Hi, we've got a rehab lab that wants a walking exoskeleton to go round the treadmill they already own. It's an unpowered two-leg prototype on a tilting frame, to try fit and motion before anyone pays for motors. One machine this year, and it's for that one room. Wearers can stand by themselves, weigh up to 100 kg, are 1.60 to 1.80 m tall and up to 400 mm across the hips. They need normal walking: hip 15° back to 35° forward, knee 0 to 70°, pelvis free to move 20 mm up, down and to each side. End stops must take 60 N m at the hip, 50 at the knee and 25 at the ankle. The wearer swings each leg of it himself, so keep those under 6 kg, and the rest mustn't weigh on him. Nothing ties to the feet yet, but leave a mounting point at each ankle that stays where it's set. Give him something to hold beside his hips, good for 300 N a hand.

If his knees go, the machine must hold 1 kN at the waist without tipping, and the belt must stop by itself. He also needs a stop within reach. The treadmill has a 12 V, 10 mA safety-key loop we can break into. Its deck is 1.56 m long, 704 mm wide at the masts, with the belt 122 mm off the floor. The therapist kneels beside the deck, so keep that floor clear. With the treadmill we have 4.5 m of length, a 2.4 m ceiling and 1.05 m of width. Keep the machine under 150 kg without the treadmill. Two people must be able to lay the empty frame flat backward with no more than 160 N each, and it has to hold at any angle if they let go.

We'll build it in our own small machine shop with one fitter, and there's no money for moulds or dies. Aim for €12,000 in parts and outside work.

**Design reasoning**

## What a collapsing wearer does to the machine

The worst case is 1 kN hanging in a waist belt, not walking. The therapist's floor must stay clear, so the load hangs in front of whatever stands on the floor.

| Choice | Option | At the brief's limits | Result |
|---|---|---|---|
| Base | Rails beside the deck | Needs no ballast, but lies where the therapist kneels | Rejected |
| | Rails behind the deck, ballasted | Must resist about 820 N m | Chosen |
| Carrying pelvis unit and legs, about 34.5 kg | Counterweight | Brings 135 kg to 170, over the 150 allowed, and the wearer moves both masses | Rejected |
| | Two tension springs | Force changes by about 70 N over 25 mm | Chosen |
| Bushings of the hip carriages | One flanged bushing per seat | Bowed shafts put about 100 N m on it; catalogue rating about 27 | Rejected |
| | Two self-aligning ones, 56 mm apart | 100 / 0.056 = 1.8 kN each, rated 4 | Chosen |
| Holding the tilt | Lock pins | Hold only at drilled angles | Rejected |
| | Locking gas springs | Hold anywhere | Chosen |

## Standing behind the treadmill

The rails start 85 mm behind the deck and run back 2,320 mm. The waist hangs 614 mm ahead of their front ends: 1 kN × 0.614 m = 614 N m, and the frame's own overhang adds about 207. Steel shelf, rims and two ballast stacks weigh 73 kg, centred 2.19 m back: 73 × 9.81 × 2.19 = 1,568 N m. The rest of the base adds to that, and the rear should lift at about 2.46 kN.

The ballast is four steel plates, 20 mm thick and 10 kg each. They lie in the shelf's rims, and two M8 screws hold each stack of two down. Magazines would cost nothing, but two bundles of 9.5 kg let the rear lift at about 1.7 kN, and loose ballast can be forgotten. With none the rear lifts at about 1.06 kN, so nobody is strapped in until the plates are screwed on. Their 40 kg raise the limit to 1.06 + 0.04 × 9.81 × 2.19 / 0.614 = 2.46 kN. Floor rails, main posts, hinges, side members, gussets, head beam, spring beam and hip bushings still have to be worked out for those 2.46 kN. The bushings would see about 1.8 × 2.46 = 4.4 kN each, over their 4, so they must stand at least 62 mm apart or be rated higher.

Posts, side members and ties are slotted aluminium profile with bought brackets: sawing and bolting, no welding fixture. The side members' roots see about 250 N m each, so 5 mm gusset plates with four M8 bolts carry that past the die-cast brackets. The front posts end 762 mm above the floor and serve as hand grips. At hand height the pelvis unit passes them with at least 25 mm to spare for fingers.

## A pelvis that floats

Two 20 mm shafts, 160 mm apart, carry both hip carriages and the back support, so hips and belt sway together, 22 mm each way between centring springs. The hanging wearer is 264 mm ahead of the shafts: 264 N m / 0.16 m = 1.65 kN per shaft, 1.72 with his weight. With ends held, 1.72 kN × 790 mm / 8 = 170 N m, or 217 MPa, and about 5 % more at full sway. Tempered 42CrMo4 yields at about 750, and its surface is induction hardened for the balls.

The unit rides on linear guides above hand height and hangs on springs of 1.36 N/mm, stretched 130 mm: 353 N together, 339 of it vertical, against 338 N of weight. It moves 25 mm up and 27 down. A handwheel and Tr12 × 2 screw move the springs' upper beam, so the balance is the same at every height. Turning it takes about 0.4 N m, roughly 11 N at the crank, and the 3.3° thread locks itself.

A right- and left-hand screw sets hip width. The clear space between the hip plates runs from 338 to 458 mm.

## One joint, six times

Hip, knee and ankle share barrel, flange and two 6002 bearings, so one lathe set-up serves six joints. The hip's axle differs only by a stub on its inner end. Dowels of 8 mm, 16 mm from the axis, run in arc slots and end the travel, except at the straight knee.

- **Hip:** one dowel takes 60 / 0.016 = 3.75 kN. On 3.5 mm of contact that is 134 MPa in the slot, where 6061-T6 yields at about 275. The side force would put about 8 kN on the nearer bearing of an overhung pair, whose static rating is 2.85. The hip is therefore a fork with a third bearing, and the worst one sees 2.4 kN.
- **Knee:** two opposite dowels share 50 N m at 1.56 kN each, with no net side force. When the leg is straight, a brass pin 40 mm below the axis takes 1.25 kN. That bends it to about 134 MPa, where half-hard C360 yields at about 310, and puts 1.25 × 36 / 20 = 2.3 kN on the nearer bearing.
- **Ankle:** two dowels at 0.78 kN each. Felt squeezed from 2.5 to 2 mm holds the lever where it is set. The lever's end block has a free hole for a later foot link.

Each link is two milled halves, the lower one lapped from two pieces, on a pair of 10 mm rods with clamp levers. Thighs set from 353 to 471 mm and shanks from 388 to 470.

## Stopping the belt

The head of the right hanger rod is a cam that opens a limit switch when the wearer has sunk about 24.5 mm, at any height setting. Switch, latching stop button and safety key lie in series, so opening any of them, or unplugging the lead, stops the belt. Both added contacts are rated 24 V and 1 A, for a loop of 12 V and 10 mA.

## Laying the frame down

The frame turns on a 20 mm shaft behind the posts. Lying, it pulls back with about 582 N m and the gas springs return 67. Two people at the top ties, 1.78 m out, need (582 − 67) / (2 × 1.78) = 145 N each. The locked springs see at most 582 / (2 × 0.084) = 3.5 kN each, and are rated 6.5. One lever frees both. Powered tilt would not fit an unpowered machine.

## Materials and processes for a single machine

| Pieces | Material | Process | What it asks of the shape |
|---|---|---|---|
| Frame, pelvis bars, cuff bars | 6063-T6 profile | Sawn, some drilled or tapped | Straight lengths, square ends |
| Carriages, joint plates, link halves, blocks | 6061-T6 | Milled from plate | Inside corners for the cutter |
| Guide adapters, hoist plates, gussets, back plate | 6061-T6 | Laser cut, then drilled | Flat |
| Barrels, housings, cups, flanges | 6061-T6 | Turned | Bearing seat and outside in one chucking |
| Guide shafts, axles, rods | 42CrMo4 | Turned, guide shafts induction hardened, ground, chromed | Plain or stepped diameters |
| Pivot shaft | Hardened shaft steel | Cut from ground bar | Plain diameter |
| Cam, thrust collar, gas spring sleeves | 303 stainless | Turned | Round |
| Pillars, knee stops | C360 brass | Cut from drawn bar | Bar's own diameter |
| Shelf, rims, ballast plates | S235 | Laser cut, zinc plated | Flat |
| Cuff shells, guard | 5052-H32 | Laser cut, shells rolled | One bend radius |
| Yoke, tilt buffers, thrust washers | Acetal | Milled, turned, laser cut | – |
| Pads, friction washers | Foam, rubber, felt | Cut from sheet | – |
| Balance and centring springs | Spring steel | Wound from wire | – |

Bought: bearings, bushings, linear guides, gas springs, lead screws, brackets, switch, stop station and hook-and-loop tape.

## Cables

Two Bowden cables run in the main posts' slots from the release lever to the gas springs. The fall switch's lead hangs in a loop for the height setting. The treadmill's lead follows the right post and leaves the frame at the tilt axis, so tilting hardly pulls it. It then passes behind the deck and runs clipped under the deck's right side beam, 42 mm clear of the belt. On the floor along the deck's edge it would lie where the therapist kneels.

## Building and servicing

Slot nuts go in first, then base, posts, tilt shaft, upper frame and gas springs. The pelvis unit is built on the bench and hung on its guides; belt, legs and cuffs follow. The treadmill's lead is clipped under its deck beforehand; the treadmill is pushed in last and plugged in. A hub opens with four M4 screws, which gives access to the axle's locknut.

## Check against the brief

| Target | Verdict |
|---|---|
| 1.60 to 1.80 m | Met for average proportions: hips 804 to 979 mm above the belt. At 0.53 of height plus 20 mm of shoe, 1.80 m needs 974. 1.85 m is 2 mm beyond the setting even barefoot. Thighs and shanks, about 0.245 of height or 392 to 441 mm, lie within their settings. The tallest wearers have to be measured: hips above 979 need more travel on the height screw, and above 985 longer guide rails too |
| Hips 400 mm | Met, 458 |
| Joint travel | Met: hip −20 to 50° for −15 to 35 asked, knee 0 to 90° for 0 to 70 |
| Pelvis 20 mm each way | Met: 25 up, 24.5 down before the belt stops, 22 sideways |
| Stop torques | Dowels, slots, knee pin and bearings hold by calculation; the grip on the clamped rods is to be tested |
| Ankle mounting point | Provided; felt grip to be tested |
| Leg under 6 kg | About 5 estimated, to be weighed |
| Machine's weight off the wearer | Missed at the ends of the lift: balanced at mid travel, about 70 N off at the ends. Springs of half the rate, stretched twice as far, would leave about 35 N, if room is found for them: would the lab accept that? |
| 300 N a hand | 141 N m at each main post, below the hanging case; to be tested. The grips stand 150 mm behind the hip joints: is that near enough for the lab? |
| 1 kN without tipping | Tipping met for a steady load, about 2.46 kN, but not for a sudden drop. Holding missed until a load-rated harness replaces the belt; the belt's hook-and-loop overlap is to be tested, as is the harness |
| Belt stops itself; stop in reach | Provided, to be tested |
| Clear floor | Met: the rails stay behind the deck, and the treadmill's lead runs under its side beam |
| 4.5 × 1.05 m, ceiling 2.4 m | Met: 3.97 × 0.94 m; 2.11 m high in mid-swing |
| 150 kg | 135 estimated, 40 of it ballast plates, to be weighed |
| 160 N each, holds anywhere | 145 estimated, to be tested at the highest setting, as 100 mm more height adds about 10 N each; above 160, stronger gas springs are needed |
| €12,000 | Not costed; parts and outside work have to be quoted before ordering |

Still open: this is no fall arrest. A sudden collapse near 2 kN takes the hip bushings close to their rating, so check the sway afterwards. The belt can ride up. At 1 kN it gives by an estimated 25 mm forward and 27 mm down. A load-rated harness with buckles and thigh straps must replace it, and its straps have to clear the hip plates. The steel ballast keeps the rear down at 2 kN. But from the top of the lift he drops 52 mm before the hangers catch him, and on 27 mm of give that could reach 1 + √(1 + 2 × 52 / 27) = 3.2 kN and still lift it for a moment. The harness therefore needs an absorber that keeps the catch below 2.46 kN.

## Before anyone hangs in it

The model that follows has neither the harness with its absorber nor the softer springs, nor anything that the strength sums for 2.46 kN may ask for. Harness, absorber and strength sums hold up its release; the springs wait for the lab's answer.

design.py (build123d, millimetres) builds the pieces and their assembly, and ends with product, the parts list, where each made piece names the folder of its shop programs. Its other words: bodies: what moves as one, the first standing still; joins: how the copies of a body hold; joints: a tree, each at 0 in the pose drawn; stops: copies that meet at the end of a range; loops: pins that close a linkage; couples: gears, screws, belts and cables; followers: pushed along until they touch; springs: their two ends; cables: drawn only; order: each copy with the way it comes from, and how far; show: about six seconds of the product at work; beside: lies by the product; carries: the load of its use; yearly: how many are made in a year; spec: the ratings, loads, sizes and flows of such a product; drives: what moves each axis. Part 1 of 4:

FILE: design.py
"""Treadmill gait exoskeleton, unpowered two-leg prototype on a tilting frame. x: the wearer's left, y: backward, z: up."""
import functools
import math

from build123d import *


# ---- Slotted profiles: side, slot, lip, chamber width, chamber wall, slot depth, core hole, corner radius
SERIES_30 = (30, 8.2, 2, 17, 5.2, 9.5, 6.8, 2)
SERIES_20 = (20, 6.2, 1.8, 11, 3.4, 6.1, 4.2, 1.5)
CELL, SMALL = SERIES_30[0], SERIES_20[0]
PROFILE_WEB, CORNER_VOID, CORNER_VOID_IN, CORE_TAP = 1.8, 3.5, 3.3, 22  # the last: depth of an M8 thread in a core hole
CLOSED_WALL = 4  # floor rails and side members have no slots in their wide faces
BRACKET = (58, 28, 4, (20, 44))  # leg, width, wall, holes
SMALL_BRACKET = (28, 20, 3, (18,))
NUT_PITCH, NUT_PLAY = 24, 0.4
CAP_T = 3

# ---- Screws: clearance holes, counterbores, heads (diameter, height, key) of ISO 4762, ISO 7380 and ISO 10642
CLEAR = {3: 3.4, 4: 4.5, 5: 5.5, 6: 6.6, 8: 9}
COUNTERBORE = {4: 8, 5: 9.5, 6: 11, 8: 14}
COUNTERSINK = {6: 13.6, 8: 18}
PITCH = {3: 0.5, 4: 0.7, 5: 0.8, 6: 1, 8: 1.25, 10: 1.5, 12: 1.75}
CAP_HEAD = {3: (5.5, 3, 2.5), 4: (7, 4, 3), 5: (8.5, 5, 4), 6: (10, 6, 5), 8: (13, 8, 6)}
BUTTON_HEAD = {4: (7.6, 2.2, 2.5), 5: (9.5, 2.75, 3), 6: (10.5, 3.3, 4)}
SUNK_HEAD = {6: (13.44, 3.72, 4), 8: (17.92, 4.96, 5)}
LOCKNUT = {8: (13, 6.8, 9.2), 12: (18, 10.8, 14.4)}  # ISO 7040: across the flats, hexagon, overall
WASHER_T = 1.6
WASHER = {3: (7, 3.2, 0.5), 6: (12, 6.4, WASHER_T), 8: (16, 8.4, WASHER_T)}  # ISO 7089: outside, bore, thickness
WIDE_WASHER = {6: (22, 6.6, 2), 8: (28, 9, 3)}  # DIN 440 R
LEAD_IN = 0.5
AXLE_SUNK, LAP_SUNK, GUIDE_SUNK, BUSHING_SUNK = 6, 4.5, 4.5, 4  # depths of the counterbores
CORNER, SMALL_CORNER = 5.5, 4.5  # inside radii left by the cutters

# ---- Base
HALF_WIDTH = 415
RAIL_L = 2320
RAIL_X = HALF_WIDTH - CELL
BASE_CROSS_L = 2 * (HALF_WIDTH - 2 * CELL)
BASE_CROSSES = ((90, -1), (170, 1), (1245, -1))  # place, side of the brackets
BUFFER_Y, BUFFER_D, BUFFER_TAP, BUFFER_STUD = 1075, 30, 20, 25
BUMPER_D, BUMPER_H, BUMPER_STUD = 25, 20, 18  # the rubber on each buffer
POST_PAD_T = 2  # hard rubber that each post comes down on
# The base holds 1,715 N m against tipping forward, 860 of it by the ballast plates, and the frame's overhang uses 207: the rear lifts at 2.46 kN in the belt. Nobody is strapped in with the plates off.
STACK_X, STACK_Y, STACK_W, STACK_D, STACK_PLATES, BALLAST_T = 300, 2190, 293, 218, 2, 20
SHELF_T, SHELF_BRIDGE = 20, 120  # a steel plate, with a pad under each stack
RIM_W, RIM_T, RIM_PLAY = 16, 8, 1  # a rim round each stack
PAD_SIZE = (STACK_W + 2 * (RIM_PLAY + RIM_W), STACK_D + 2 * (RIM_PLAY + RIM_W))

# ---- Tilting frame
POST_X, POST_Y, GRIP_Y = HALF_WIDTH - CELL / 2, 35, -435
POST_INNER = HALF_WIDTH - CELL
POST_TOP = 1860
POST_FOOT = CELL + POST_PAD_T + CAP_T
POST_L = POST_TOP - POST_FOOT
GRIP_FOOT = 762
GRIP_L = POST_TOP - GRIP_FOOT
CROSS_L = 2 * POST_INNER
TOP_Z = POST_TOP - CELL / 2
CROSSES = ((POST_Y, 60, 1, -1), (POST_Y, 615, 1, 1), (POST_Y, 1290, -1, 1), (GRIP_Y, 1215, -1, -1))  # y, z, brackets above or below, in the rear or front slot
SIDE_L = POST_Y - GRIP_Y - 2 * CELL
SIDE_Z = 1305
GUSSET_L, GUSSET_H, GUSSET_NEAR = 295, 275, 55  # a plate inside each side member's root: its bolts, from the one in the corner
GUSSET_T, GUSSET_EDGE, GUSSET_RIB, GUSSET_HOLE = 5, 14, 40, 8.2
GUSSET_Z = SIDE_Z + CELL / 2
STUB_L = 65
TILT = 90
PIVOT_D, PIVOT_H, PIVOT_L = 20, 35, 840
PIVOT_Y, PIVOT_Z = POST_Y + CELL + PIVOT_H, CELL + PIVOT_H
PIVOT_BOSS, PIVOT_W, PIVOT_FOOT = 20, 28, 12
PIVOT_SCREW, PIVOT_TOE = 33, 43  # a pivot block is screwed into its rail on both sides of the shaft
HINGE_SCREW, HINGE_TOE = 37, 69
DOWEL_D, DOWEL_L, DOWEL_UP, DOWEL_IN, DOWEL_BORE = 16, 35, 10, 15, 25  # it takes the hinge block's pull along the post; in the block, reamed in the post
PIVOT_BUSH_D, PIVOT_BUSH_L, PIVOT_BUSH_FLANGE, PIVOT_BUSH_RIM = 24, 25, 30, 1.8
BUFFER_H = 2 * PIVOT_H - BUMPER_H
# The gas springs brake the tilt, and lock wherever they stand. One lever frees both at once; two people tilt the empty frame by its top ties.
GAS_FOOT, GAS_HEAD = (760, 52), (POST_Y + CELL / 2, 302)  # y, z of the two eyes
GAS_L = math.dist(GAS_FOOT, GAS_HEAD)
GAS_BODY_D, GAS_BODY_L, GAS_ROD_D, GAS_STROKE, GAS_SPARE = 22, 400, 10, 330, 3
GAS_CRIMP = GAS_BODY_L - 12
GAS_PISTON = GAS_BODY_L - 20
GAS_RELEASE_AT, GAS_RELEASE_L, GAS_RELEASE_W, GAS_RELEASE_ARM = 19, 12, 16, 24  # the head that opens the valve, from the rod's eye
EYE_D, EYE_W, EYE_PIN, EYE_COLLAR_D, EYE_COLLAR_T, EYE_BORE, EYE_PLAY = 22, 10, 12, 24, 10, 8.5, 0.4
GAS_BRACKET_L, GAS_BRACKET_FOOT, GAS_BRACKET_WEB, GAS_BRACKET_H, GAS_BRACKET_TOP, GAS_BRACKET_SCREW, GAS_BRACKET_SPARE = 80, 7, 8, 58, 28, 28, 47
RELEASE_Y, RELEASE_L, RELEASE_W, RELEASE_SWING = -130, 110, 14, 15  # the lever: pivot, length, width, degrees
RELEASE_BASE, RELEASE_BACK, RELEASE_UP, RELEASE_CABLE, RELEASE_SCREWS = 6, 58, 16, 10, (24, 42)

# ---- Pelvis unit
SHAFT_Y, PELVIS_Z = -350, 996
SHAFT_D, SHAFT_UP = 20, 80
HEIGHT, LIFT = (-70, 105), (-27, 25)
PLATE_T, PLATE_FRONT, PLATE_REAR, PLATE_UP, PLATE_STEP, PLATE_REAR_UP, PLATE_R = 20, -29, 122, 116, 45, 112, 8
PLATE_INNER = HALF_WIDTH - PLATE_T
SHAFT_L = 2 * PLATE_INNER
ARCH_AT, ARCH_R = -55, 48
PLATE_POCKET_DEPTH = 12
BIG_POCKET = (58, 74, 92, 30)  # centre, length, height, radius
SIDE_POCKET = (64, 74, 56, 24)  # centre back and up, length, height
SHAFT_RECESS, SHAFT_RECESS_DEPTH = 24, 10
NOTCH_UPS, NOTCH_DEPTH = (33, 60, 87), 8
SPARE_HOLE_D, PLATE_SPARE_HOLE = 4, (5, 46)
BAR_BACK, BAR_UP = 105, NOTCH_UPS[-1]
BAR_Y = SHAFT_Y + BAR_BACK
HOLDER_H, HOLDER_T, HOLDER_SCREWS, HOLDER_INNER_SCREW = 56, 26, 44, 20
BUSHING_D, BUSHING_L, BUSHING_FLANGE = 32, 45, 54  # every carriage has two ball bushings on each shaft, which align themselves as it bows
HOUSING_FLANGE, HOUSING_RIM, HOUSING_OUT = 56, 8, 44
HOUSING_D, HOUSING_PCD = 36, 45
CIRCLIP_T, CIRCLIP_BORE, CIRCLIP_GAP, CIRCLIP_GROOVE_D, CIRCLIP_GROOVE_W, CIRCLIP_EDGE = 1.2, 27.3, 7, 33.7, 1.3, 2.6  # DIN 472 32 x 1.2
CARRIAGE_T, CARRIAGE_FRONT, CARRIAGE_REAR, CARRIAGE_UP, CARRIAGE_BOSS = 26, -30, 56, 46, 28
CARRIAGE_SCREWS = (-16, 40)
CARRIAGE_WAIST, CARRIAGE_WEB, CARRIAGE_LUG, CARRIAGE_GAP = 20, 6, 20, (-4, 24)  # four lugs hold the arm rods
WIDTH = (-15, 45)  # setting of each carriage
SWAY = 22
SCREW_BACK, SCREW_D, SCREW_LEAD, SCREW_JOURNAL, SCREW_END, SCREW_SQUARE, SCREW_THREAD_FROM = 34, 12, 2, 8, 438, 6, 170
SCREW_Y = SHAFT_Y + SCREW_BACK
SCREW_BUSH_D = 12
RUBBER_D, RUBBER_T = 20, 6
SCREW_SHOULDER = PLATE_INNER - RUBBER_T - SWAY
NUT_D, NUT_L, NUT_FLANGE, NUT_RIM, NUT_HOLES = 22, 25, 44, 5, 31
COLLAR_D, COLLAR_T = 28, 11
CENTRE_T, CENTRE_H, CENTRE_FOOT, CENTRE_FOOT_UP, CENTRE_SCREW_UP, CENTRE_NOSE = 16, 24, 5, 30, 23, 12.5
CENTRING_D, CENTRING_WIRE, CENTRING_L, CENTRING_FREE, CENTRING_COILS = 18, 1.8, 75, 102, 20
YOKE_EAR, YOKE_BRIDGE, YOKE_GAP, YOKE_BORE = 10, 12, 0.2, 12.1
YOKE_INNER = CENTRE_T / 2 + CENTRING_L
UPRIGHT_L = 2 * BAR_UP - CELL

# ---- Lift. Its guides lie above the cross member, out of the hands' way; all that moves past a grip post or the cross member stays a finger's gap from it.
FINGER_GAP = 25  # ISO 13854
GUIDE_Y, GUIDE_FOOT, GUIDE_L = GRIP_Y + CELL / 2, 1250, 550  # on the posts' inner faces
GUIDE_W, GUIDE_H, GUIDE_PITCH, GUIDE_HOLE, GUIDE_SINK = 15, 10, 40, 3.5, 6  # MGN15 rail
BLOCK_W, BLOCK_L, BLOCK_UNDER, BLOCK_TOP, BLOCK_HOLES, BLOCK_TAP = 32, 42, 4, 16, (25, 20), 4  # MGN15C block
BLOCK_ZS, HOIST_BLOCK_Z = (1375, 1495), 1668
ADAPTER_T, ADAPTER_REAR, ADAPTER_HEAD, ADAPTER_TOP, ADAPTER_RIB, ADAPTER_WAY = 10, 24, 1355, 1545, 14, 20.5  # the two plates that the pelvis unit hangs from
ADAPTER_NECK = 50  # solid plate between the long window and the head
ADAPTER_X = POST_INNER - BLOCK_TOP - ADAPTER_T
STOP_L, STOP_W, STOP_H, STOP_SCREW = 45, 36, 25, 11
CUSHION_D, CUSHION_BORE, CUSHION_H, HANGER_D, HANGER_X = 24, 11, 15, 10, 326  # rubber rings end the lift both ways, on two rods through the spring beam
BEAM_Z = ADAPTER_TOP + LIFT[1] + CUSHION_H + CELL
BEAM_L, BEAM_WAY = 2 * ADAPTER_X, 13
HANGER_L = BEAM_Z + CELL + CUSHION_H - LIFT[0] - ADAPTER_TOP
HEAD_Z, HEAD_L = POST_TOP + CELL, 2 * HALF_WIDTH
SEAT_L, SEAT_T, SEAT_SCREW, SEAT_BUSH_D, SEAT_RECESS = 70, 12, 25, 13, 2
SEAT_FLOOR = SEAT_T - SEAT_RECESS
AXIAL_D, AXIAL_H, AXIAL_RING, AXIAL_WAY = 24, 9, 2.5, 11  # thrust ball bearing 51100
THRUST_COLLAR_H, THRUST_COLLAR_PIN = 14, 3
HEIGHT_FOOT, HEIGHT_JOURNAL, HEIGHT_END, HEIGHT_END_L, HEIGHT_FLAT = 1465, 10, 8, 32, 3.3  # the Tr12x2 screw that the spring beam hangs on
WHEEL_D, WHEEL_HUB_D, WHEEL_HUB_L, WHEEL_SCREW, WHEEL_CRANK = 100, 24, 18, 6, 38
WHEEL_Z = HEAD_Z + CELL + SEAT_FLOOR + AXIAL_H + THRUST_COLLAR_H
LUG_X, LUG_T, LUG_H, LUG_NECK, LUG_CHEEK_H = 150, 16, 60, 7, 18
SWING_L, SWING_EYE_D, SWING_EYE_T = 180, 14, 7  # DIN 444 M6
BALANCE_D, BALANCE_WIRE, BALANCE_FREE, BALANCE_COILS = 25, 2.8, 167, 42  # the pair carries pelvis unit and legs in the middle of the lift, at every height
SPRING_EYE_DROP, SPRING_EYE_D, SPRING_EYE_WIRE, SPRING_EYE_NECK, SPRING_EYE_THREAD, HOOK_AT = 22, 20, 5, 8, 8, 4  # the last: a spring's hook from the middle of its eye

# ---- Stop circuit, on the wearer's right. The fall switch opens when he has sunk 24.5; its roller then rides on the cam's rim, however far the rubber gives.
CAM_D, CAM_H, CAM_RAMP, CAM_FLOOR, CAM_GAP = 32, 12, 7, 5, 0.5
SWITCH_L, SWITCH_W, SWITCH_T, SWITCH_HOLES, SWITCH_HOLES_BACK = 50, 30, 16, 20, 10
SWITCH_NOSE, PLUNGER_D, PLUNGER_STROKE, ROLLER_D, ROLLER_W, ROLLER_AT = 6, 8, 5, 12, 4, 18
SWITCH_BLOCK_T, SWITCH_BLOCK_SUNK, SWITCH_BLOCK_BACKS = 12, 6, (22, 42)
BUTTON_Z, BOX_W, BOX_H, BOX_EAR_T, BOX_SCREW = 1470, 68, 50, 4, 44
MUSHROOM_D, MUSHROOM_H, MUSHROOM_STEM, MUSHROOM_STROKE = 40, 14, 22, 5
GLAND_D, GLAND_L, GLAND_X, LEAD_D = 12, 16, 20, 5
PLUG_D, PLUG_L, PLUG_THREAD, PLUG_IN = 15, 40, 12, 8  # M12 connector, IEC 61076-2-101
OUTLET_X, OUTLET_Z = -255, 22  # where the lead leaves the treadmill's front foot

# ---- Back support and waist belt. They ride on the shafts, and sway with the hips.
BACK_X, UPPER_STUB_L, LOWER_STUB_L, BACK_ARM_L, BACK_ARM_TAP = 55, 50, 104, 123, 14
BACK_ARM_ZS = (PELVIS_Z + BAR_UP + (CELL + SMALL) / 2, 850)
GUARD_Y, GUARD_T, GUARD_PLAY = BAR_Y - SMALL / 2 - BACK_ARM_L, 2, 3  # the arms hold a guard between the wearer and the slide
NOSE_T, NOSE_L, NOSE_UP, NOSE_RIB, NOSE_END, NOSE_SCREWS = 20, 140, 44, 16, 30, (-30, 0, 30)  # the back carriage, from the middle of the shafts
BACK_BOSS, BACK_WEB = BUSHING_FLANGE / 2, 22
CUP_D, CUP_PILOT, CUP_RIM, CUP_PCD, CUP_LIP, CUP_WAY = 38, 36, 5, 46, 2, 22
BACK_Y = SHAFT_Y - NOSE_L
BACK_W, BACK_T, BACK_FOOT, BACK_TOP, KEEPER_T = 140, 12, 944, 1168, 5
PAD_H, PAD_T = 170, 15
TAPE_W, TAPE_T = 40, 2
BELT_Z, BELT_R, BELT_FLAT, BELT_T = 1143, 112, 75, 2 * TAPE_T
BELT_SCREW_XS = (-54, -18, 18, 54)
ROLL_D, ROLL_X, ROLL_DROP, ROLL_SEAMS = 110, -72, 33, range(30, 101, 14)

# ---- Joints, one design for hip, knee and ankle. Heights are counted outward from the inner link's inner face.
HIP_Y, LEG_X = -615, 212
LINK_T, LINK_GAP, HEAD_R, STEM_W = 18, 2, 27.5, 40
OUTER = LINK_T + LINK_GAP
HUB_AT = OUTER + LINK_T
AXLE_HEAD_D, AXLE_HEAD_T, AXLE_SEAT, AXLE_PCD, AXLE_END, AXLE_THREAD, AXLE_RELIEF, AXLE_RELIEF_D = 50, 12, 19, 38, 84, 12, 3, 9.4  # inside
AXLE_WAY = 20
BEARING_BORE, BEARING_D, BEARING_T, BEARING_SPLIT = 15, 32, 9, 20.4  # 6002
SPACER_L, BEARING_LIP, RING_BORE = 11, 2, 27
BEARING_ATS = (HUB_AT + BEARING_LIP, HUB_AT + BEARING_LIP + BEARING_T + SPACER_L)
NUT_AT = BEARING_ATS[1] + BEARING_T
HUB_D, HUB_L, HUB_FOOT, HUB_PILOT, HUB_PILOT_L = 38, 42, 6, 34, 2
FLANGE_D, FLANGE_T, FLANGE_BORE, FLANGE_PCD = 2 * HEAD_R, 6, 22, 47
PILLAR_D = 7
BARREL_L, END_FLOAT, FORK_FLOAT = HUB_L - 0.3, 0.1, 0.3  # the flange seats on the pillars, and no outer ring is pinched
STOP_PIN, STOP_PIN_L, STOP_R, STOP_SLOT, STOP_SLOT_DEPTH = 8, 24, 16, 8.6, 5
DOWEL_OVER = 0.015  # ISO 8734 m6
THRUST_T, FELT_T = 1.5, 2.5  # at the ankle, felt that is squeezed between the links holds the lever where it is set
FIT, CLAMP_FIT, PAIR_FIT = 0.04, 0.06, 0.1  # play off the shaft: of a sliding fit, of two rods side by side in slit bores, and in plain ones
HIP_RANGE, KNEE_RANGE, ANKLE_RANGE = (-20, 50), (0, 90), (5, 50)  # flexion; the ankle lever's angle from the shank
KNEE_OVERRUN = 2  # the slot leaves the straight knee to the brass pin

# ---- Hip arms
ROD_X = 32
ARM_ROD_D, ARM_ROD_L = 12, 195
FORK_L, FORK_UP, FORK_WAIST, FORK_FLARE = 170, 51, (30, 112), 135
FORK_SCREW_UP, FORK_SCREW_YS = 43, (145, 160)
INNER_FORK_T = 14
INNER_FORK_FACE = -AXLE_HEAD_T - LINK_GAP
FORK_POCKET = (80, 28, 60)  # centre, width, length
ARM_BLOCK_FROM, ARM_BLOCK_TO, ARM_BLOCK_STEP = 137, 190, 4
ARM_SLEEVE_D, ARM_SLEEVE_L = 16, SHAFT_Y + CARRIAGE_FRONT - HIP_Y - ARM_BLOCK_TO  # they bring both hips into line
CARRIAGE_X = LEG_X + (LINK_T - CARRIAGE_T) / 2

# ---- Links
THIGH_L, SHANK_L, LEVER_L = 400, 410, 170
ROD_D, SLIT, PINCH_X, CLAMP_STUD = 10, 1.5, 42, 16
SLIT_ROOT = STEM_W / 2 + 2  # the slit runs on past the bore, so that the jaws can close
CROSSHEAD_W, CLAMP_FROM, CLAMP_TO = 100, 133, 163
THROAT_W, THROAT_DEPTH = 32, 12
POCKET_W, POCKET_L, POCKET_DEPTH, POCKET_YS = 22, 34, 6, (-55, -102)
SHANK_SPARE_X, SHANK_SPARE_YS = 15.5, (-45, -72)
THIGH_BLOCK, SHANK_BLOCK = (168, 133), (131, 99)  # top and bottom of the lower crosshead, above the joint below
KNEE_LAP, ANKLE_LAP = (34, 80), (52, 84)
LAP_SCREW_X, LAP_SCREW_IN, PINCH_IN = 12, 8, 8
THIGH_ROD_L, SHANK_ROD_L = 205, 238
THIGH_CUFF, SHANK_CUFF = 220, 195  # below the joint above
KNEE_PIN_D, KNEE_PIN_L, KNEE_PIN_DOWN = 10, 19, 40
KNEE_PIN_SEAT, KNEE_PIN_SEAT_D, KNEE_PIN_TAP = 13, 10.1, 10
KNEE_PIN_X = (STEM_W + KNEE_PIN_D) / 2
TAIL_FRONT, TAIL_BACK, TAIL_L = 40, 12, 56
ANKLE_CHEEK_R, ANKLE_CHEEK_UP = 36, 30
LEVER_NECK, LEVER_NECK_AT, LEVER_W, LEVER_WINDOW = 26, 45, 48, ((6, 75), (15, 150))
LEVER_BLOCK_H, LEVER_BLOCK_T, LEVER_BLOCK_SCREW = 16, 28, 15

# ---- Cuffs
CUFF_BAR_FRONT, CUFF_BAR_L = 65, 172
CUFF_CLAMP_W, CUFF_CLAMP_TOP, CUFF_FOOT, CUFF_EAR, CUFF_EAR_SCREW = 22, 21, 5, 28, 20
CUFF_BACK, CUFF_ARM_T, CUFF_ARM_SCREWS, CUFF_ARM_FOOT = 64, 12, (54, 86), (46, 94)
CUFF_PAD_T, CUFF_PAD_HOLE = 4, 8.5
CUFF_FLAT, CUFF_SHELL_T, CUFF_WRAP, CUFF_SCREW_UP = 8, 2, 50, 5.5
CUFF_X, CUFF_REACHES = 102, range(100, 151, 10)  # thigh and calf lie in line; a row of holes sets each cuff sideways
THIGH_STRAP_R, CALF_STRAP_R = 74, 48

POSE = {"left": (41.5, 48.5, 7), "right": (-2, 1, 46)}
SIDES = {"left": 1, "right": -1}

# ---- Treadmill, a bought home machine
DECK_REAR, DECK_HOOD, DECK_FRONT, DECK_UNDER, DECK_TOP = -85, -1205, -1640, 45, 115
RUN_HALF, DECK_HALF, TREAD_HALF, TREAD_T, RUN_TOP = 210, 300, 322, 17, 122
TREAD_END, TREAD_EDGE, TREAD_GROOVES, TREAD_GROOVE_PITCH, TREAD_GROOVE = -160, 6, 6, 14, 3
MAST_X, MAST_W, MAST_T, MAST_FOOT = 320, 66, 32, 70
MAST_LINE = ((-1492, 50), (-1352, 620), (-1498, 1245))
MAST_BOLTS, MAST_BOLT_D = ((-1492, 1187), (-1470, 1174), (-1453, 1028)), 16
HANDRAIL_D, HANDRAIL_LINE = 42, ((-1392, 1168), (-1290, 1116), (-1170, 1111), (-1035, 1103))
HANDRAIL_SCREWS, HANDRAIL_SCREW_D, HANDRAIL_SCREW_DROP = (14, 39), 12, 45  # from the rail's start; degrees under its side
STUB_D, STUB_SCREW = 30, 32
COVER_L, PULSE_AT, PULSE_L, PULSE_W = 78, 55, 60, 22
TRAY_WALL, TRAY_FLOOR, FRONT_TUBE, FRONT_TUBE_D = 4, 1125, (-1603, 1136), 24
TRAY_SCOOP = (-1620, 1154)
CORD_D, CORD_LINE, CORD_HANK = 3, ((-1388, 1212), (-1240, 1150), (-1079, 1116), (-925, 1187), (-780, 1281), (-690, 1345)), 70  # from the safety key, by a knot, to the clip on the wearer's shirt
KEY_D, CLIP_L, CLIP_W, CLIP_T = 30, 40, 16, 10

ABOVE, BELOW = (Align.CENTER, Align.CENTER, Align.MIN), (Align.CENTER, Align.CENTER, Align.MAX)
X, Y, Z = Vector(1, 0, 0), Vector(0, 1, 0), Vector(0, 0, 1)
piece = functools.cache


# ================================================================ Features
def ring(d, start=0, count=4):
    return [(d / 2 * math.cos(a), d / 2 * math.sin(a)) for a in (math.radians(start + k * 360 / count) for k in range(count))]


def both(*points):
    """The points and their mirror images across the Y axis."""
    return [(s * p[0], *p[1:]) for p in points for s in (1, -1)]


def at_z(z, points):
    return [(x, y, z) for x, y in points]


def drill(points, way, d, depth, lead=0):
    """Holes from the points along way, with a lead-in chamfer at the mouth."""
    with Locations(*[Plane(origin=p, z_dir=-way) for p in points]):
        Cylinder(d / 2, depth, align=BELOW, mode=Mode.SUBTRACT)
        if lead:
            Cone(d / 2, d / 2 + lead, lead, align=BELOW, mode=Mode.SUBTRACT)


def counterbore(points, way, size, depth, sunk):
    drill(points, way, CLEAR[size], depth)
    drill(points, way, COUNTERBORE[size], sunk)


def countersink(points, way, size, depth):
    drill(points, way, CLEAR[size], depth, (COUNTERSINK[size] - CLEAR[size]) / 2)


def blended(sketch, inside=CORNER, outside=2):
    """The outline with its inside corners rounded for the cutter and its outside corners for the hand."""
    face = sketch.faces()[0]
    rim, corners = face.outer_wire(), {}
    for vertex in rim.vertices():
        spot = Vector(vertex)
        ways = [e.tangent_at(0) if (e @ 0 - spot).length < 1e-4 else -e.tangent_at(1) for e in rim.edges() if min((e @ t - spot).length for t in (0, 1)) < 1e-4]
        if len(ways) == 2 and (ways[0] + ways[1]).length > 0.02:
            corners.setdefault(outside if face.is_inside(spot + (ways[0] + ways[1]).normalized() * 0.05) else inside, []).append(spot)
    for radius, spots in corners.items():
        face = face.fillet_2d(radius, [v for v in face.vertices() if any((Vector(v) - s).length < 1e-4 for s in spots)])
    return face


def outline(*points):
    """A polygon through the points, whichever way round they run."""
    area = sum(a[0] * b[1] - a[1] * b[0] for a, b in zip(points, points[1:] + points[:1]))
    with BuildSketch() as sketch:
        Polygon(*(points if area > 0 else points[::-1]), align=None)
    return sketch.sketch


def mirrored(*half):
    """A polygon from its right half."""
    return outline(*half, *[(-x, y) for x, y in half[::-1] if x])


def pocket(z, depth, centres, width, length, radius=CORNER):
    with BuildSketch(Plane.XY.offset(z)) as sketch:
        with Locations(*centres):
            RectangleRounded(width, length, radius)
    extrude(sketch.sketch, -depth, mode=Mode.SUBTRACT)


def turned(*points):
    """Revolves a half section, given as (diameter, z), about Z."""
    revolve(Plane.XZ * outline(*[(d / 2, z) for d, z in points]), Axis.Z)


def sleeve(d, bore, length, edge=0.3):
    with BuildPart() as part:
        turned((bore + 2 * edge, 0), (d - 2 * edge, 0), (d, edge), (d, length - edge), (d - 2 * edge, length), (bore + 2 * edge, length), (bore, length - edge), (bore, edge))
    return part.part


def round_bar(d, length, taps=(), size=6, depth=0):
    """A bar along Z with chamfered ends; taps names the ends, 0 and 1, that are tapped."""
    with BuildPart() as part:
        Cylinder(d / 2, length, align=ABOVE)
        chamfer(part.edges().filter_by(GeomType.CIRCLE), LEAD_IN)
        for end in taps:
            drill([(0, 0, end * length)], -Z if end else Z, size, depth)
    return part.part


# ================================================================ Profiles
@piece
def profile_section(series, cells, closed=False):
    side, slot, lip, chamber, wall, depth, core, radius = series
    half, floor = side / 2, chamber / 2 - (depth - wall)
    centres = [(k - (cells - 1) / 2) * side for k in range(cells)]
    groove = mirrored((floor, half - depth), (chamber / 2, half - wall), (chamber / 2, half - lip), (slot / 2, half - lip), (slot / 2, half))
    with BuildSketch() as sketch:
        RectangleRounded(cells * side, side, radius)
        with Locations(*[Location((x, 0), turn) for x in centres for turn in (0, 180)], Location((centres[0], 0), 90), Location((centres[-1], 0), -90)):
            add(groove, mode=Mode.SUBTRACT)
        if closed:
            with GridLocations(side, side - CLOSED_WALL, cells, 2):
                Rectangle(chamber, CLOSED_WALL)
        with Locations(*[(x, 0) for x in centres]):
            Circle(core / 2, mode=Mode.SUBTRACT)
        if series == SERIES_30:
            with GridLocations(cells * side - 2 * CORNER_VOID_IN, side - 2 * CORNER_VOID_IN, 2, 2):
                Circle(CORNER_VOID / 2, mode=Mode.SUBTRACT)
        if cells == 2:
            neck = half - chamber / 2 - PROFILE_WEB
            knee = floor + depth - neck
            add(mirrored((neck, lip - half), (neck, -knee), (depth, -floor), (depth, floor), (neck, knee), (neck, half - lip)), mode=Mode.SUBTRACT)
    return sketch.sketch


def profile(series, cells, length, taps=(), size=8, depth=CORE_TAP, holes=(), closed=False):
    """taps: the tapped core holes, as (x, end 0 or 1). holes: those drilled across it, as (mouth, way, diameter, depth)."""
    with BuildPart() as part:
        extrude(profile_section(series, cells, closed), length)
        for x, end in taps:
            drill([(x, 0, end * length)], -Z if end else Z, size, depth)
        for mouth, way, d, deep in holes:
            drill([mouth], way, d, deep)
    return part.part


def flatwise(x, z, d):
    return (x, CELL / 2, z), -Y, d, CELL


def edgewise(z, d, depth=2 * CELL):
    return (CELL, 0, z), -X, d, depth


RIM_SCREWS = [(POST_X - STACK_X, k * (PAD_SIZE[1] - RIM_W) / 2) for k in (1, -1)]  # these go on into the rail, and their mirror images into the shelf
BALLAST_SCREWS = both((POST_X - STACK_X, 0))
RAIL_PAIRS = ((-CELL / 2, PIVOT_Y, PIVOT_SCREW), (CELL / 2, GAS_FOOT[0], GAS_BRACKET_SCREW), (CELL / 2, STACK_Y, RIM_SCREWS[0][1]))
RAIL_HOLES = [*[flatwise(x, y + k * apart, 6) for x, y, apart in RAIL_PAIRS for k in (1, -1)], flatwise(CELL / 2, BUFFER_Y, 6)]
GUSSET_BOLTS, GUSSET_SCREWS = [(0, 0), (0, GUSSET_H)], [(GUSSET_NEAR, 0), (GUSSET_L, 0)]  # through the middle of the post, and into the side member
SIDE_HOLES = [flatwise(GUSSET_Z - SIDE_Z, SIDE_L + CELL - ahead, 8) for ahead, _ in GUSSET_SCREWS]
POST_HOLES = [edgewise(PIVOT_Z + DOWEL_UP - POST_FOOT, DOWEL_D, DOWEL_BORE), flatwise(CELL / 2, GAS_HEAD[1] - POST_FOOT, CLEAR[8]),
              *[flatwise(0, GUSSET_Z + up - POST_FOOT, GUSSET_HOLE) for _, up in GUSSET_BOLTS]]
BEAM_HOLES = [edgewise(BEAM_L / 2 + k * HANGER_X, BEAM_WAY) for k in (-1, 0, 1)]
HEAD_HOLES = [edgewise(HEAD_L / 2, BEAM_WAY), *[edgewise(HEAD_L / 2 + s * POST_X, CLEAR[8]) for s in (1, -1)]]
GRIP_TAPS, BAR_TAPS, BACK_ARM_TAPS, BEAM_TAPS = [(CELL / 2, 1)], [(0, 0), (0, 1)], [(0, 1)], both((CELL / 2, 0), (CELL / 2, 1))


@piece
def make_floor_rail():
    """Turned over, it serves the other side."""
    return profile(SERIES_30, 2, RAIL_L, holes=RAIL_HOLES, closed=True)


@piece
def make_base_cross_member():
    return profile(SERIES_30, 2, BASE_CROSS_L)


@piece
def make_main_post():
    return profile(SERIES_30, 2, POST_L, holes=POST_HOLES)


@piece
def make_grip_post():
    return profile(SERIES_30, 2, GRIP_L, GRIP_TAPS)


@piece
def make_cross_member():
    return profile(SERIES_30, 2, CROSS_L)


@piece
def make_side_member():
    return profile(SERIES_30, 2, SIDE_L, holes=SIDE_HOLES, closed=True)


@piece
def make_top_tie():
    return profile(SERIES_30, 1, SIDE_L)


@piece
def make_spring_beam():
    return profile(SERIES_30, 2, BEAM_L, BEAM_TAPS, holes=BEAM_HOLES)


@piece
def make_head_beam():
    return profile(SERIES_30, 2, HEAD_L, holes=HEAD_HOLES)


@piece
def make_post_stub():
    return profile(SERIES_30, 2, STUB_L)


@piece
def make_pelvis_bar():
    return profile(SERIES_30, 1, SHAFT_L, BAR_TAPS)


@piece
def make_pelvis_upright():
    return profile(SERIES_20, 1, UPRIGHT_L)


@piece
def make_upper_stub():
    return profile(SERIES_20, 1, UPPER_STUB_L)


@piece
def make_lower_stub():
    return profile(SERIES_20, 1, LOWER_STUB_L)


@piece
def make_back_arm():
    return profile(SERIES_20, 1, BACK_ARM_L, BACK_ARM_TAPS, 5, BACK_ARM_TAP)


@piece
def make_cuff_bar():
    return profile(SERIES_20, 1, CUFF_BAR_L)


# ================================================================ Shelf, tilt pivot and gas springs
@piece
def make_weight_shelf():
    with BuildSketch() as plan:
        Rectangle(2 * STACK_X, SHELF_BRIDGE)
        with Locations(*both((STACK_X, 0))):
            Rectangle(*PAD_SIZE)
    with BuildPart() as part:
        extrude(blended(plan.sketch, 10, 10), SHELF_T)
        drill(both(*[(STACK_X + x, y, SHELF_T) for x, y in RIM_SCREWS]), -Z, CLEAR[6], SHELF_T)
        drill(both(*[(STACK_X - x, y, SHELF_T) for x, y in RIM_SCREWS]), -Z, 6, SHELF_T)
        drill(both(*[(STACK_X + x, y, SHELF_T) for x, y in BALLAST_SCREWS]), -Z, 8, SHELF_T)
    return part.part


@piece
def make_shelf_rim():
    with BuildPart() as part:
        with BuildSketch():
            RectangleRounded(*PAD_SIZE, 10)
            RectangleRounded(PAD_SIZE[0] - 2 * RIM_W, PAD_SIZE[1] - 2 * RIM_W, 4, mode=Mode.SUBTRACT)
        extrude(amount=RIM_T)
        drill(at_z(RIM_T, both(*RIM_SCREWS)), -Z, CLEAR[6], RIM_T)
    return part.part


@piece
def make_ballast_plate():
    with BuildPart() as part:
        with BuildSketch():
            RectangleRounded(STACK_W, STACK_D, 4)
        extrude(amount=BALLAST_T)
        drill(at_z(BALLAST_T, BALLAST_SCREWS), -Z, CLEAR[8], BALLAST_T)
    return part.part


@piece
def make_post_pad():
    with BuildPart() as part:
        with BuildSketch():
            RectangleRounded(CELL, 2 * CELL, SERIES_30[-1])
        extrude(amount=POST_PAD_T)
    return part.part


@piece
def make_root_gusset():
    """X forward along the side member, Y up the post. It carries the root's moment, 250 N m with the wearer hanging, past the die-cast bracket."""
    e = GUSSET_EDGE
    side = outline((-e, -e), (GUSSET_L + e, -e), (GUSSET_L + e, e), (e, GUSSET_H + e), (-e, GUSSET_H + e))
    corner, slope = GUSSET_RIB - e, GUSSET_H / GUSSET_L
    high = GUSSET_H - (corner - e) * (1 + slope) - GUSSET_RIB * math.hypot(1, slope)
    with BuildPart() as part:
        extrude(blended(side, outside=6), GUSSET_T)
        extrude(blended(outline((corner, corner), (corner + high / slope, corner), (corner, corner + high)), outside=12), GUSSET_T, mode=Mode.SUBTRACT)
        drill(at_z(0, GUSSET_BOLTS + GUSSET_SCREWS), Z, GUSSET_HOLE, GUSSET_T)
    return part.part


def pillow(bore, heel, toe):
    """Its axis is Z, and its foot lies at y = -PIVOT_H, from x = -heel to toe."""
    with BuildSketch() as side:
        Circle(PIVOT_BOSS)
        add(mirrored((PIVOT_BOSS, 0), (PIVOT_BOSS, -PIVOT_H)))
        with Locations((-heel, -PIVOT_H)):
            Rectangle(heel + toe, PIVOT_FOOT, align=(Align.MIN, Align.MIN))
    with BuildPart() as part:
        extrude(blended(side.sketch), PIVOT_W / 2, both=True)
        drill([(0, 0, PIVOT_W / 2)], -Z, bore, PIVOT_W, LEAD_IN)
        drill([(0, 0, -PIVOT_W / 2)], Z, bore, 1, LEAD_IN)
    return part.part


PIVOT_SCREWS = both((PIVOT_SCREW, PIVOT_FOOT - PIVOT_H, 0))
HINGE_SCREWS = [(HINGE_SCREW + k * NUT_PITCH, PIVOT_FOOT - PIVOT_H, 0) for k in (0, 1)]


@piece
def make_pivot_block():
    with BuildPart() as part:
        add(pillow(PIVOT_D, PIVOT_TOE, PIVOT_TOE))
        countersink(PIVOT_SCREWS, -Y, 6, PIVOT_FOOT)
        drill([(0, PIVOT_BOSS, 0)], -Y, 6, PIVOT_BOSS)
    return part.part


@piece
def make_hinge_block():
    with BuildPart() as part:
        add(pillow(PIVOT_BUSH_D, PIVOT_BOSS, HINGE_TOE))
        drill(HINGE_SCREWS, -Y, CLEAR[6], PIVOT_FOOT)
        drill([(DOWEL_UP, -PIVOT_H, 0)], Y, DOWEL_D, DOWEL_IN + 1.5, LEAD_IN)
    return part.part


@piece
def make_pivot_shaft():
    return round_bar(PIVOT_D, PIVOT_L)


@piece
def make_buffer():
    return round_bar(BUFFER_D, BUFFER_H, (0, 1), 6, BUFFER_TAP)


GAS_BRACKET_SCREWS = both((GAS_BRACKET_SCREW, GAS_BRACKET_FOOT, CELL / 2))


@piece
def make_gas_spring_bracket():
    half = GAS_BRACKET_L / 2
    with BuildPart() as part:
        extrude(blended(mirrored((half, 0), (half, GAS_BRACKET_FOOT + 4), (GAS_BRACKET_TOP / 2, GAS_BRACKET_H))), GAS_BRACKET_WEB)
        extrude(blended(mirrored((half, 0), (half, GAS_BRACKET_FOOT))), CELL)
        drill([(0, GAS_FOOT[1] - CELL, GAS_BRACKET_WEB)], -Z, EYE_BORE, GAS_BRACKET_WEB)
        drill([(0, GAS_BRACKET_SPARE, GAS_BRACKET_WEB)], -Z, CLEAR[6], GAS_BRACKET_WEB)
        drill(GAS_BRACKET_SCREWS, -Y, CLEAR[6], GAS_BRACKET_FOOT)
    return part.part


EYE_SLEEVE_L = EYE_COLLAR_T + EYE_W + EYE_PLAY


@piece
def make_eye_sleeve():
    top, pin = EYE_SLEEVE_L, EYE_PIN - 2 * FIT
    with BuildPart() as part:
        turned((EYE_BORE, 0), (EYE_COLLAR_D - 0.6, 0), (EYE_COLLAR_D, 0.3), (EYE_COLLAR_D, EYE_COLLAR_T), (pin, EYE_COLLAR_T), (pin, top - 0.3), (pin - 0.6, top), (EYE_BORE, top))
    return part.part


# ================================================================ Pelvis unit: X backward from the shafts, Y up, Z outward
@piece
def make_end_plate():
    half = ((PLATE_FRONT, PLATE_UP), (PLATE_STEP - 4, PLATE_UP), (PLATE_STEP + 8, PLATE_REAR_UP), (PLATE_REAR, PLATE_REAR_UP))
    shafts = [(0, s * SHAFT_UP) for s in (1, -1)]
    notches = [(BAR_BACK, s * up) for up in NOTCH_UPS for s in (1, -1)]
    with BuildSketch() as side:
        add(outline(*half, *[(x, -y) for x, y in half[::-1]]))
        fillet(side.vertices().group_by(Axis.X)[-1], PLATE_R)
        with Locations((ARCH_AT, 0)):
            Circle(ARCH_R, mode=Mode.SUBTRACT)
    with BuildPart() as part:
        extrude(blended(side.sketch), PLATE_T)
        pocket(PLATE_T, PLATE_POCKET_DEPTH, [(BIG_POCKET[0], 0)], *BIG_POCKET[1:])
        pocket(PLATE_T, PLATE_POCKET_DEPTH, [(SIDE_POCKET[0], s * SIDE_POCKET[1]) for s in (1, -1)], *SIDE_POCKET[2:])
        with BuildSketch(Plane.XY.offset(PLATE_T)):
            with Locations(*[(PLATE_REAR, y) for x, y in notches]):
                SlotCenterToCenter(2 * (PLATE_REAR - BAR_BACK), COUNTERBORE[8])
        extrude(amount=-NOTCH_DEPTH, mode=Mode.SUBTRACT)
        drill([(BAR_BACK, s * BAR_UP, PLATE_T) for s in (1, -1)], -Z, CLEAR[8], PLATE_T)
        drill(at_z(PLATE_T, SPARE_MOUNTS), -Z, 8, PLATE_T)
        drill([(PLATE_SPARE_HOLE[0], s * PLATE_SPARE_HOLE[1], PLATE_T) for s in (1, -1)], -Z, SPARE_HOLE_D, PLATE_T)
        drill(at_z(PLATE_T, shafts), -Z, SHAFT_RECESS, SHAFT_RECESS_DEPTH)
        drill(at_z(PLATE_T, shafts), -Z, CLEAR[8], PLATE_T)
        drill([(x, y + up, PLATE_T) for _, up in shafts for x, y in HOLDER_HOLES], -Z, CLEAR[5], PLATE_T)
        drill([(SCREW_BACK, 0, 0)], Z, SCREW_BUSH_D, PLATE_T, LEAD_IN)
    return part.part


SPARE_MOUNTS = [(BAR_BACK, s * up) for up in NOTCH_UPS[:-1] for s in (1, -1)]  # empty like the hubs' flanges, with their screws left in
HOLDER_HOLES = [(a * HOLDER_SCREWS / 2, b * HOLDER_SCREWS / 2) for a in (1, -1) for b in (1, -1)]
HOLDER_INNER_HOLES = [(0, s * HOLDER_INNER_SCREW) for s in (1, -1)]


@piece
def make_shaft_holder():
    with BuildPart() as part:
        with BuildSketch():
            RectangleRounded(-2 * PLATE_FRONT, HOLDER_H, 3)
        extrude(amount=-HOLDER_T)
        drill([(0, 0, -HOLDER_T)], Z, SHAFT_D, HOLDER_T, LEAD_IN)
        drill(at_z(0, HOLDER_HOLES), -Z, 5, 15)
        drill(at_z(-HOLDER_T, HOLDER_INNER_HOLES), Z, 5, 15)
    return part.part


BLOCK_SCREWS = [(a * BLOCK_HOLES[0] / 2, b * BLOCK_HOLES[1] / 2) for a in (1, -1) for b in (1, -1)]
GUIDE_BACK, STOP_UP = GUIDE_Y - SHAFT_Y, ADAPTER_TOP - STOP_H / 2 - PELVIS_Z

@piece
def make_guide_adapter():
    """Both shafts pass through its foot. Its solid head reaches forward over the cross member to the guide blocks."""
    foot, head, top, nose = -SHAFT_UP - HOLDER_H / 2, ADAPTER_HEAD - PELVIS_Z, ADAPTER_TOP - PELVIS_Z, GUIDE_BACK - STOP_W / 2
    front, rear, between = PLATE_FRONT + ADAPTER_RIB, ADAPTER_REAR - ADAPTER_RIB, SHAFT_UP - HOLDER_H / 2
    windows = ((-between, between), (ADAPTER_RIB - foot, head - ADAPTER_NECK))
    with BuildPart() as part:
        extrude(blended(outline((PLATE_FRONT, foot), (ADAPTER_REAR, foot), (ADAPTER_REAR, top), (nose, top), (nose, head), (PLATE_FRONT, head)), outside=3), ADAPTER_T)
        for low, high in windows:
            pocket(ADAPTER_T, ADAPTER_T, [((front + rear) / 2, (low + high) / 2)], rear - front, high - low)
        drill([(0, s * SHAFT_UP, 0) for s in (1, -1)], Z, ADAPTER_WAY, ADAPTER_T)
        drill([(x, y + s * SHAFT_UP, 0) for s in (1, -1) for x, y in HOLDER_INNER_HOLES], Z, CLEAR[5], ADAPTER_T)
        drill([(GUIDE_BACK + x, z - PELVIS_Z + y, 0) for z in BLOCK_ZS for x, y in BLOCK_SCREWS], Z, CLEAR[3], ADAPTER_T)
        drill([(GUIDE_BACK + s * STOP_SCREW, STOP_UP, 0) for s in (1, -1)], Z, 6, ADAPTER_T)
    return part.part


@piece
def make_guide_stop():
    """X from the hanger rod out to the adapter, Z up the rod."""
    reach = ADAPTER_X - HANGER_X
    with BuildPart() as part:
        with BuildSketch():
            with Locations((reach, 0)):
                RectangleRounded(STOP_L, STOP_W, 2, align=(Align.MAX, Align.CENTER))
        extrude(amount=-STOP_H)
        drill([(0, 0, 0)], -Z, CLEAR[6], STOP_H)
        drill([(reach, s * STOP_SCREW, -STOP_H / 2) for s in (1, -1)], -X, CLEAR[6], STOP_L)
    return part.part


@piece
def make_hanger_rod():
    return round_bar(HANGER_D, HANGER_L, (0, 1), 6, 16)


BEAM_SCREWS = [(0, s * CELL / 2) for s in (1, -1)]


@piece
def make_hoist_plate():
    """It ties an end of the spring beam to its guide block."""
    block = HOIST_BLOCK_Z - BEAM_Z
    with BuildPart() as part:
        extrude(blended(mirrored((STOP_W / 2, -CELL), (STOP_W / 2, block + BLOCK_L / 2)), outside=3), ADAPTER_T)
        countersink(at_z(ADAPTER_T, BEAM_SCREWS), -Z, 8, ADAPTER_T)
        drill([(x, block + y, 0) for x, y in BLOCK_SCREWS], Z, CLEAR[3], ADAPTER_T)
    return part.part


@piece
def make_spindle_seat():
    with BuildPart() as part:
        with BuildSketch():
            RectangleRounded(SEAT_L, CELL, 3)
        extrude(amount=SEAT_T)
        drill([(0, 0, SEAT_T)], -Z, AXIAL_D + 0.2, SEAT_RECESS, LEAD_IN)
        drill([(0, 0, 0)], Z, SEAT_BUSH_D, SEAT_FLOOR, LEAD_IN)
        drill(both((SEAT_SCREW, 0, SEAT_T)), -Z, CLEAR[6], SEAT_T)
    return part.part


@piece
def make_thrust_collar():
    """It is screwed onto the height screw and pinned. Hoist and wearer hang on it, and the handwheel only turns the screw."""
    with BuildPart() as part:
        add(round_bar(AXIAL_D, THRUST_COLLAR_H, (1,), HEIGHT_JOURNAL, THRUST_COLLAR_H))
        drill([(AXIAL_D / 2, 0, THRUST_COLLAR_H / 2)], -X, THRUST_COLLAR_PIN, AXIAL_D)
    return part.part


@piece
def make_trip_cam():
    """It is the head of the right hanger rod: its foot lands on the rubber ring, and its ramp pushes the fall switch."""
    with BuildPart() as part:
        turned((CLEAR[6], 0), (CUSHION_D, 0), (CAM_D, CAM_RAMP), (CAM_D, CAM_H - LEAD_IN), (CAM_D - 2 * LEAD_IN, CAM_H), (COUNTERBORE[6], CAM_H), (COUNTERBORE[6], CAM_FLOOR), (CLEAR[6], CAM_FLOOR))
    return part.part


SWITCH_SCREWS = [(-SWITCH_HOLES_BACK, s * SWITCH_HOLES / 2) for s in (1, -1)]
SWITCH_BLOCK_SCREWS = [(-back, 0) for back in SWITCH_BLOCK_BACKS]


@piece
def make_switch_block():
    with BuildPart() as part:
        with BuildSketch():
            RectangleRounded(SWITCH_L, SWITCH_W, 2, align=(Align.MAX, Align.CENTER))
        extrude(amount=SWITCH_BLOCK_T)
        counterbore(at_z(SWITCH_BLOCK_T, SWITCH_BLOCK_SCREWS), -Z, 5, SWITCH_BLOCK_T, SWITCH_BLOCK_SUNK)
        drill(at_z(SWITCH_BLOCK_T, SWITCH_SCREWS), -Z, 4, SWITCH_BLOCK_T)
    return part.part


@piece
def make_guide_shaft():
    """Induction hardened over a tempered core, which springs back from the 550 MPa of a sudden fall that reaches 2.46 kN."""
    return round_bar(SHAFT_D, SHAFT_L, (0, 1), 8, 27)


BUSHING_HOLES = ring(HOUSING_PCD, 45)
NUT_SCREWS = ring(NUT_HOLES, 0, 2)


@piece
def make_carriage():
    half = ((CARRIAGE_FRONT, CARRIAGE_UP), (-CARRIAGE_BOSS + 4, CARRIAGE_UP + 8), (-CARRIAGE_BOSS + 4, SHAFT_UP), (CARRIAGE_BOSS - 4, SHAFT_UP), (CARRIAGE_BOSS - 4, CARRIAGE_UP), (CARRIAGE_REAR, CARRIAGE_UP))
    seats = [(0, s * SHAFT_UP) for s in (1, -1)]
    with BuildSketch() as side:
        add(outline(*half, *[(x, -y) for x, y in half[::-1]]))
        with Locations(*seats):
            Circle(CARRIAGE_BOSS)
    with BuildPart() as part:
        extrude(blended(side.sketch), CARRIAGE_T)
        with Locations((0, 0, CARRIAGE_WAIST)):
            Box(4 * CARRIAGE_REAR, 2 * ROD_X - CARRIAGE_LUG, CARRIAGE_T, align=ABOVE, mode=Mode.SUBTRACT)
        pocket(CARRIAGE_T, CARRIAGE_T - CARRIAGE_WEB, [(sum(CARRIAGE_GAP) / 2, s * ROD_X) for s in (1, -1)], CARRIAGE_GAP[1] - CARRIAGE_GAP[0], CARRIAGE_LUG + 2 * CORNER + 1)
        drill(at_z(CARRIAGE_T, seats), -Z, HOUSING_D, CARRIAGE_T, LEAD_IN)
        drill([(x, y + up, CARRIAGE_T) for _, up in seats for x, y in BUSHING_HOLES], -Z, 4, 12)
        drill([(SCREW_BACK, 0, 0)], Z, NUT_D, CARRIAGE_T, LEAD_IN)
        drill([(SCREW_BACK + x, y, 0) for x, y in NUT_SCREWS], Z, 5, 12)
        drill([(CARRIAGE_FRONT, s * ROD_X, CARRIAGE_T / 2) for s in (1, -1)], X, ARM_ROD_D, CARRIAGE_REAR - CARRIAGE_FRONT, LEAD_IN)
        drill([(x, s * ROD_X, CARRIAGE_T) for x in CARRIAGE_SCREWS for s in (1, -1)], -Z, 6, CARRIAGE_T / 2)
    return part.part


HOUSING_FLOOR = HOUSING_OUT - CUP_LIP
CIRCLIP_AT = HOUSING_FLOOR - 2 * BUSHING_L - SPACER_L - END_FLOAT - CIRCLIP_GROOVE_W  # the pair lengthens the housing on the carriage's inner side


@piece
def make_bushing_housing():
    """z = 0 is the carriage's outer cheek. Two ball bushings and a spacer lie between its lip and a circlip."""
    pilot, groove, mouth = HOUSING_D - FIT / 2, CIRCLIP_AT + CIRCLIP_GROOVE_W, CIRCLIP_AT - CIRCLIP_EDGE
    with BuildPart() as part:
        turned((BUSHING_D + 2 * LEAD_IN, mouth), (pilot - 2 * LEAD_IN, mouth), (pilot, mouth + LEAD_IN), (pilot, 0),
               (HOUSING_FLANGE - 0.6, 0), (HOUSING_FLANGE, 0.3), (HOUSING_FLANGE, HOUSING_RIM - 0.3), (HOUSING_FLANGE - 0.6, HOUSING_RIM),
               (HOUSING_D, HOUSING_RIM), (HOUSING_D, HOUSING_OUT - LEAD_IN), (HOUSING_D - 2 * LEAD_IN, HOUSING_OUT), (CUP_WAY, HOUSING_OUT), (CUP_WAY, HOUSING_FLOOR), (BUSHING_D, HOUSING_FLOOR),
               (BUSHING_D, groove), (CIRCLIP_GROOVE_D, groove), (CIRCLIP_GROOVE_D, CIRCLIP_AT), (BUSHING_D, CIRCLIP_AT), (BUSHING_D, mouth + LEAD_IN))
        counterbore(at_z(HOUSING_RIM, BUSHING_HOLES), -Z, 4, HOUSING_RIM, BUSHING_SUNK)
    return part.part


BRIDGE_FRONT = SCREW_BACK - CENTRE_NOSE - YOKE_GAP - YOKE_BRIDGE
BRACKET_HOLE = SMALL_BRACKET[3][0]
CUP_SCREWS = ring(CUP_PCD, 45)


@piece
def make_back_carriage():
    """It rides on both shafts in front of the yoke, and its nose carries the back plate."""
    seats, window = [(0, s * SHAFT_UP) for s in (1, -1)], (NOSE_END - NOSE_L, -BACK_WEB - 10)
    with BuildSketch() as side:
        add(outline((BRIDGE_FRONT, -SHAFT_UP), (BRIDGE_FRONT, SHAFT_UP), (-BACK_WEB, SHAFT_UP), (-BACK_WEB, NOSE_UP), (-NOSE_L, NOSE_UP), (-NOSE_L, -NOSE_UP), (-BACK_WEB, -NOSE_UP), (-BACK_WEB, -SHAFT_UP)))
        with Locations(*seats):
            Circle(BACK_BOSS)
    with BuildPart() as part:
        extrude(blended(side.sketch), NOSE_T)
        pocket(NOSE_T, NOSE_T, [(sum(window) / 2, 0)], window[1] - window[0], 2 * (NOSE_UP - NOSE_RIB))
        drill(at_z(NOSE_T, seats), -Z, CUP_PILOT, NOSE_T, LEAD_IN)
        drill(at_z(0, seats), Z, CUP_PILOT, 1, LEAD_IN)
        drill([(x, y + up, NOSE_T) for _, up in seats for x, y in CUP_SCREWS], -Z, 4, NOSE_T)
        drill([(BRIDGE_FRONT - BRACKET_HOLE, 0, NOSE_T)], -Z, 5, NOSE_T)
        drill([(-NOSE_L, up, NOSE_T / 2) for up in NOSE_SCREWS], X, 8, 24)
    return part.part


@piece
def make_bushing_cup():
    """z = 0 is the back carriage's cheek. Two cups shut a pair of ball bushings in between their lips."""
    pilot, mouth, floor = CUP_PILOT - FIT / 2, 1 - NOSE_T / 2, BUSHING_L + END_FLOAT - NOSE_T / 2
    end = floor + CUP_LIP
    with BuildPart() as part:
        turned((BUSHING_D + 2 * LEAD_IN, mouth), (pilot - 0.6, mouth), (pilot, mouth + 0.3), (pilot, 0), (BUSHING_FLANGE - 0.6, 0), (BUSHING_FLANGE, 0.3), (BUSHING_FLANGE, CUP_RIM - 0.3), (BUSHING_FLANGE - 0.6, CUP_RIM),
               (CUP_D, CUP_RIM), (CUP_D, end - 0.3), (CUP_D - 0.6, end), (CUP_WAY, end), (CUP_WAY, floor), (BUSHING_D, floor), (BUSHING_D, mouth + LEAD_IN))
        drill(at_z(0, CUP_SCREWS), Z, CLEAR[4], CUP_RIM)
    return part.part


CENTRE_REACH = BAR_BACK - SMALL / 2 - SCREW_BACK


@piece
def make_centre_block():
    half = ((-CENTRE_NOSE, CENTRE_H / 2), (CENTRE_REACH - CENTRE_FOOT, CENTRE_H / 2), (CENTRE_REACH - CENTRE_FOOT, CENTRE_FOOT_UP), (CENTRE_REACH, CENTRE_FOOT_UP))
    with BuildPart() as part:
        extrude(blended(outline(*half, *[(x, -y) for x, y in half[::-1]]), outside=1), CENTRE_T / 2, both=True)
        drill([(0, 0, CENTRE_T / 2)], -Z, SCREW_D + 0.5, CENTRE_T, LEAD_IN)
        drill([(CENTRE_REACH, s * CENTRE_SCREW_UP, 0) for s in (1, -1)], -X, CLEAR[5], CENTRE_FOOT)
    return part.part


@piece
def make_sway_yoke():
    """X along the screw. The bridge slides past the centre block's nose, and is screwed to the back carriage."""
    bridge, end = -CENTRE_NOSE - YOKE_GAP, YOKE_INNER + YOKE_EAR
    with BuildPart() as part:
        extrude(blended(mirrored((end, bridge - YOKE_BRIDGE), (end, CENTRE_NOSE), (YOKE_INNER, CENTRE_NOSE), (YOKE_INNER, bridge)), 3.5, 1), CENTRE_H / 2 - 2, both=True)
        for s in (1, -1):
            drill([(s * end, 0, 0)], -s * X, YOKE_BORE, YOKE_EAR, LEAD_IN)
        drill(both((NOSE_T / 2 + BRACKET_HOLE, bridge, 0)), -Y, 5, YOKE_BRIDGE)
    return part.part


def coil(d, wire, length):
    with BuildPart() as part:
        Cylinder(d / 2, length, align=ABOVE)
        Cylinder(d / 2 - wire, length, align=ABOVE, mode=Mode.SUBTRACT)
    return part.part


@piece
def make_centring_spring():
    return coil(CENTRING_D, CENTRING_WIRE, CENTRING_L)


BAR_TOP = PELVIS_Z + BAR_UP + CELL / 2
LUG_EYE = Vector(0, BAR_Y, BAR_TOP + LUG_H - LUG_NECK)
TOP_EYE = Vector(0, GUIDE_Y + CELL / 2 + SPRING_EYE_DROP, BEAM_Z + CELL / 2)
BALANCE_X, BALANCE_WAY, EYE_NUT_AT = LUG_X - SWING_EYE_T / 2, (TOP_EYE - LUG_EYE).normalized(), SWING_L - SPRING_EYE_THREAD
BALANCE_FROM, BALANCE_TO = LUG_EYE + BALANCE_WAY * (EYE_NUT_AT + SPRING_EYE_DROP + HOOK_AT), TOP_EYE - BALANCE_WAY * HOOK_AT
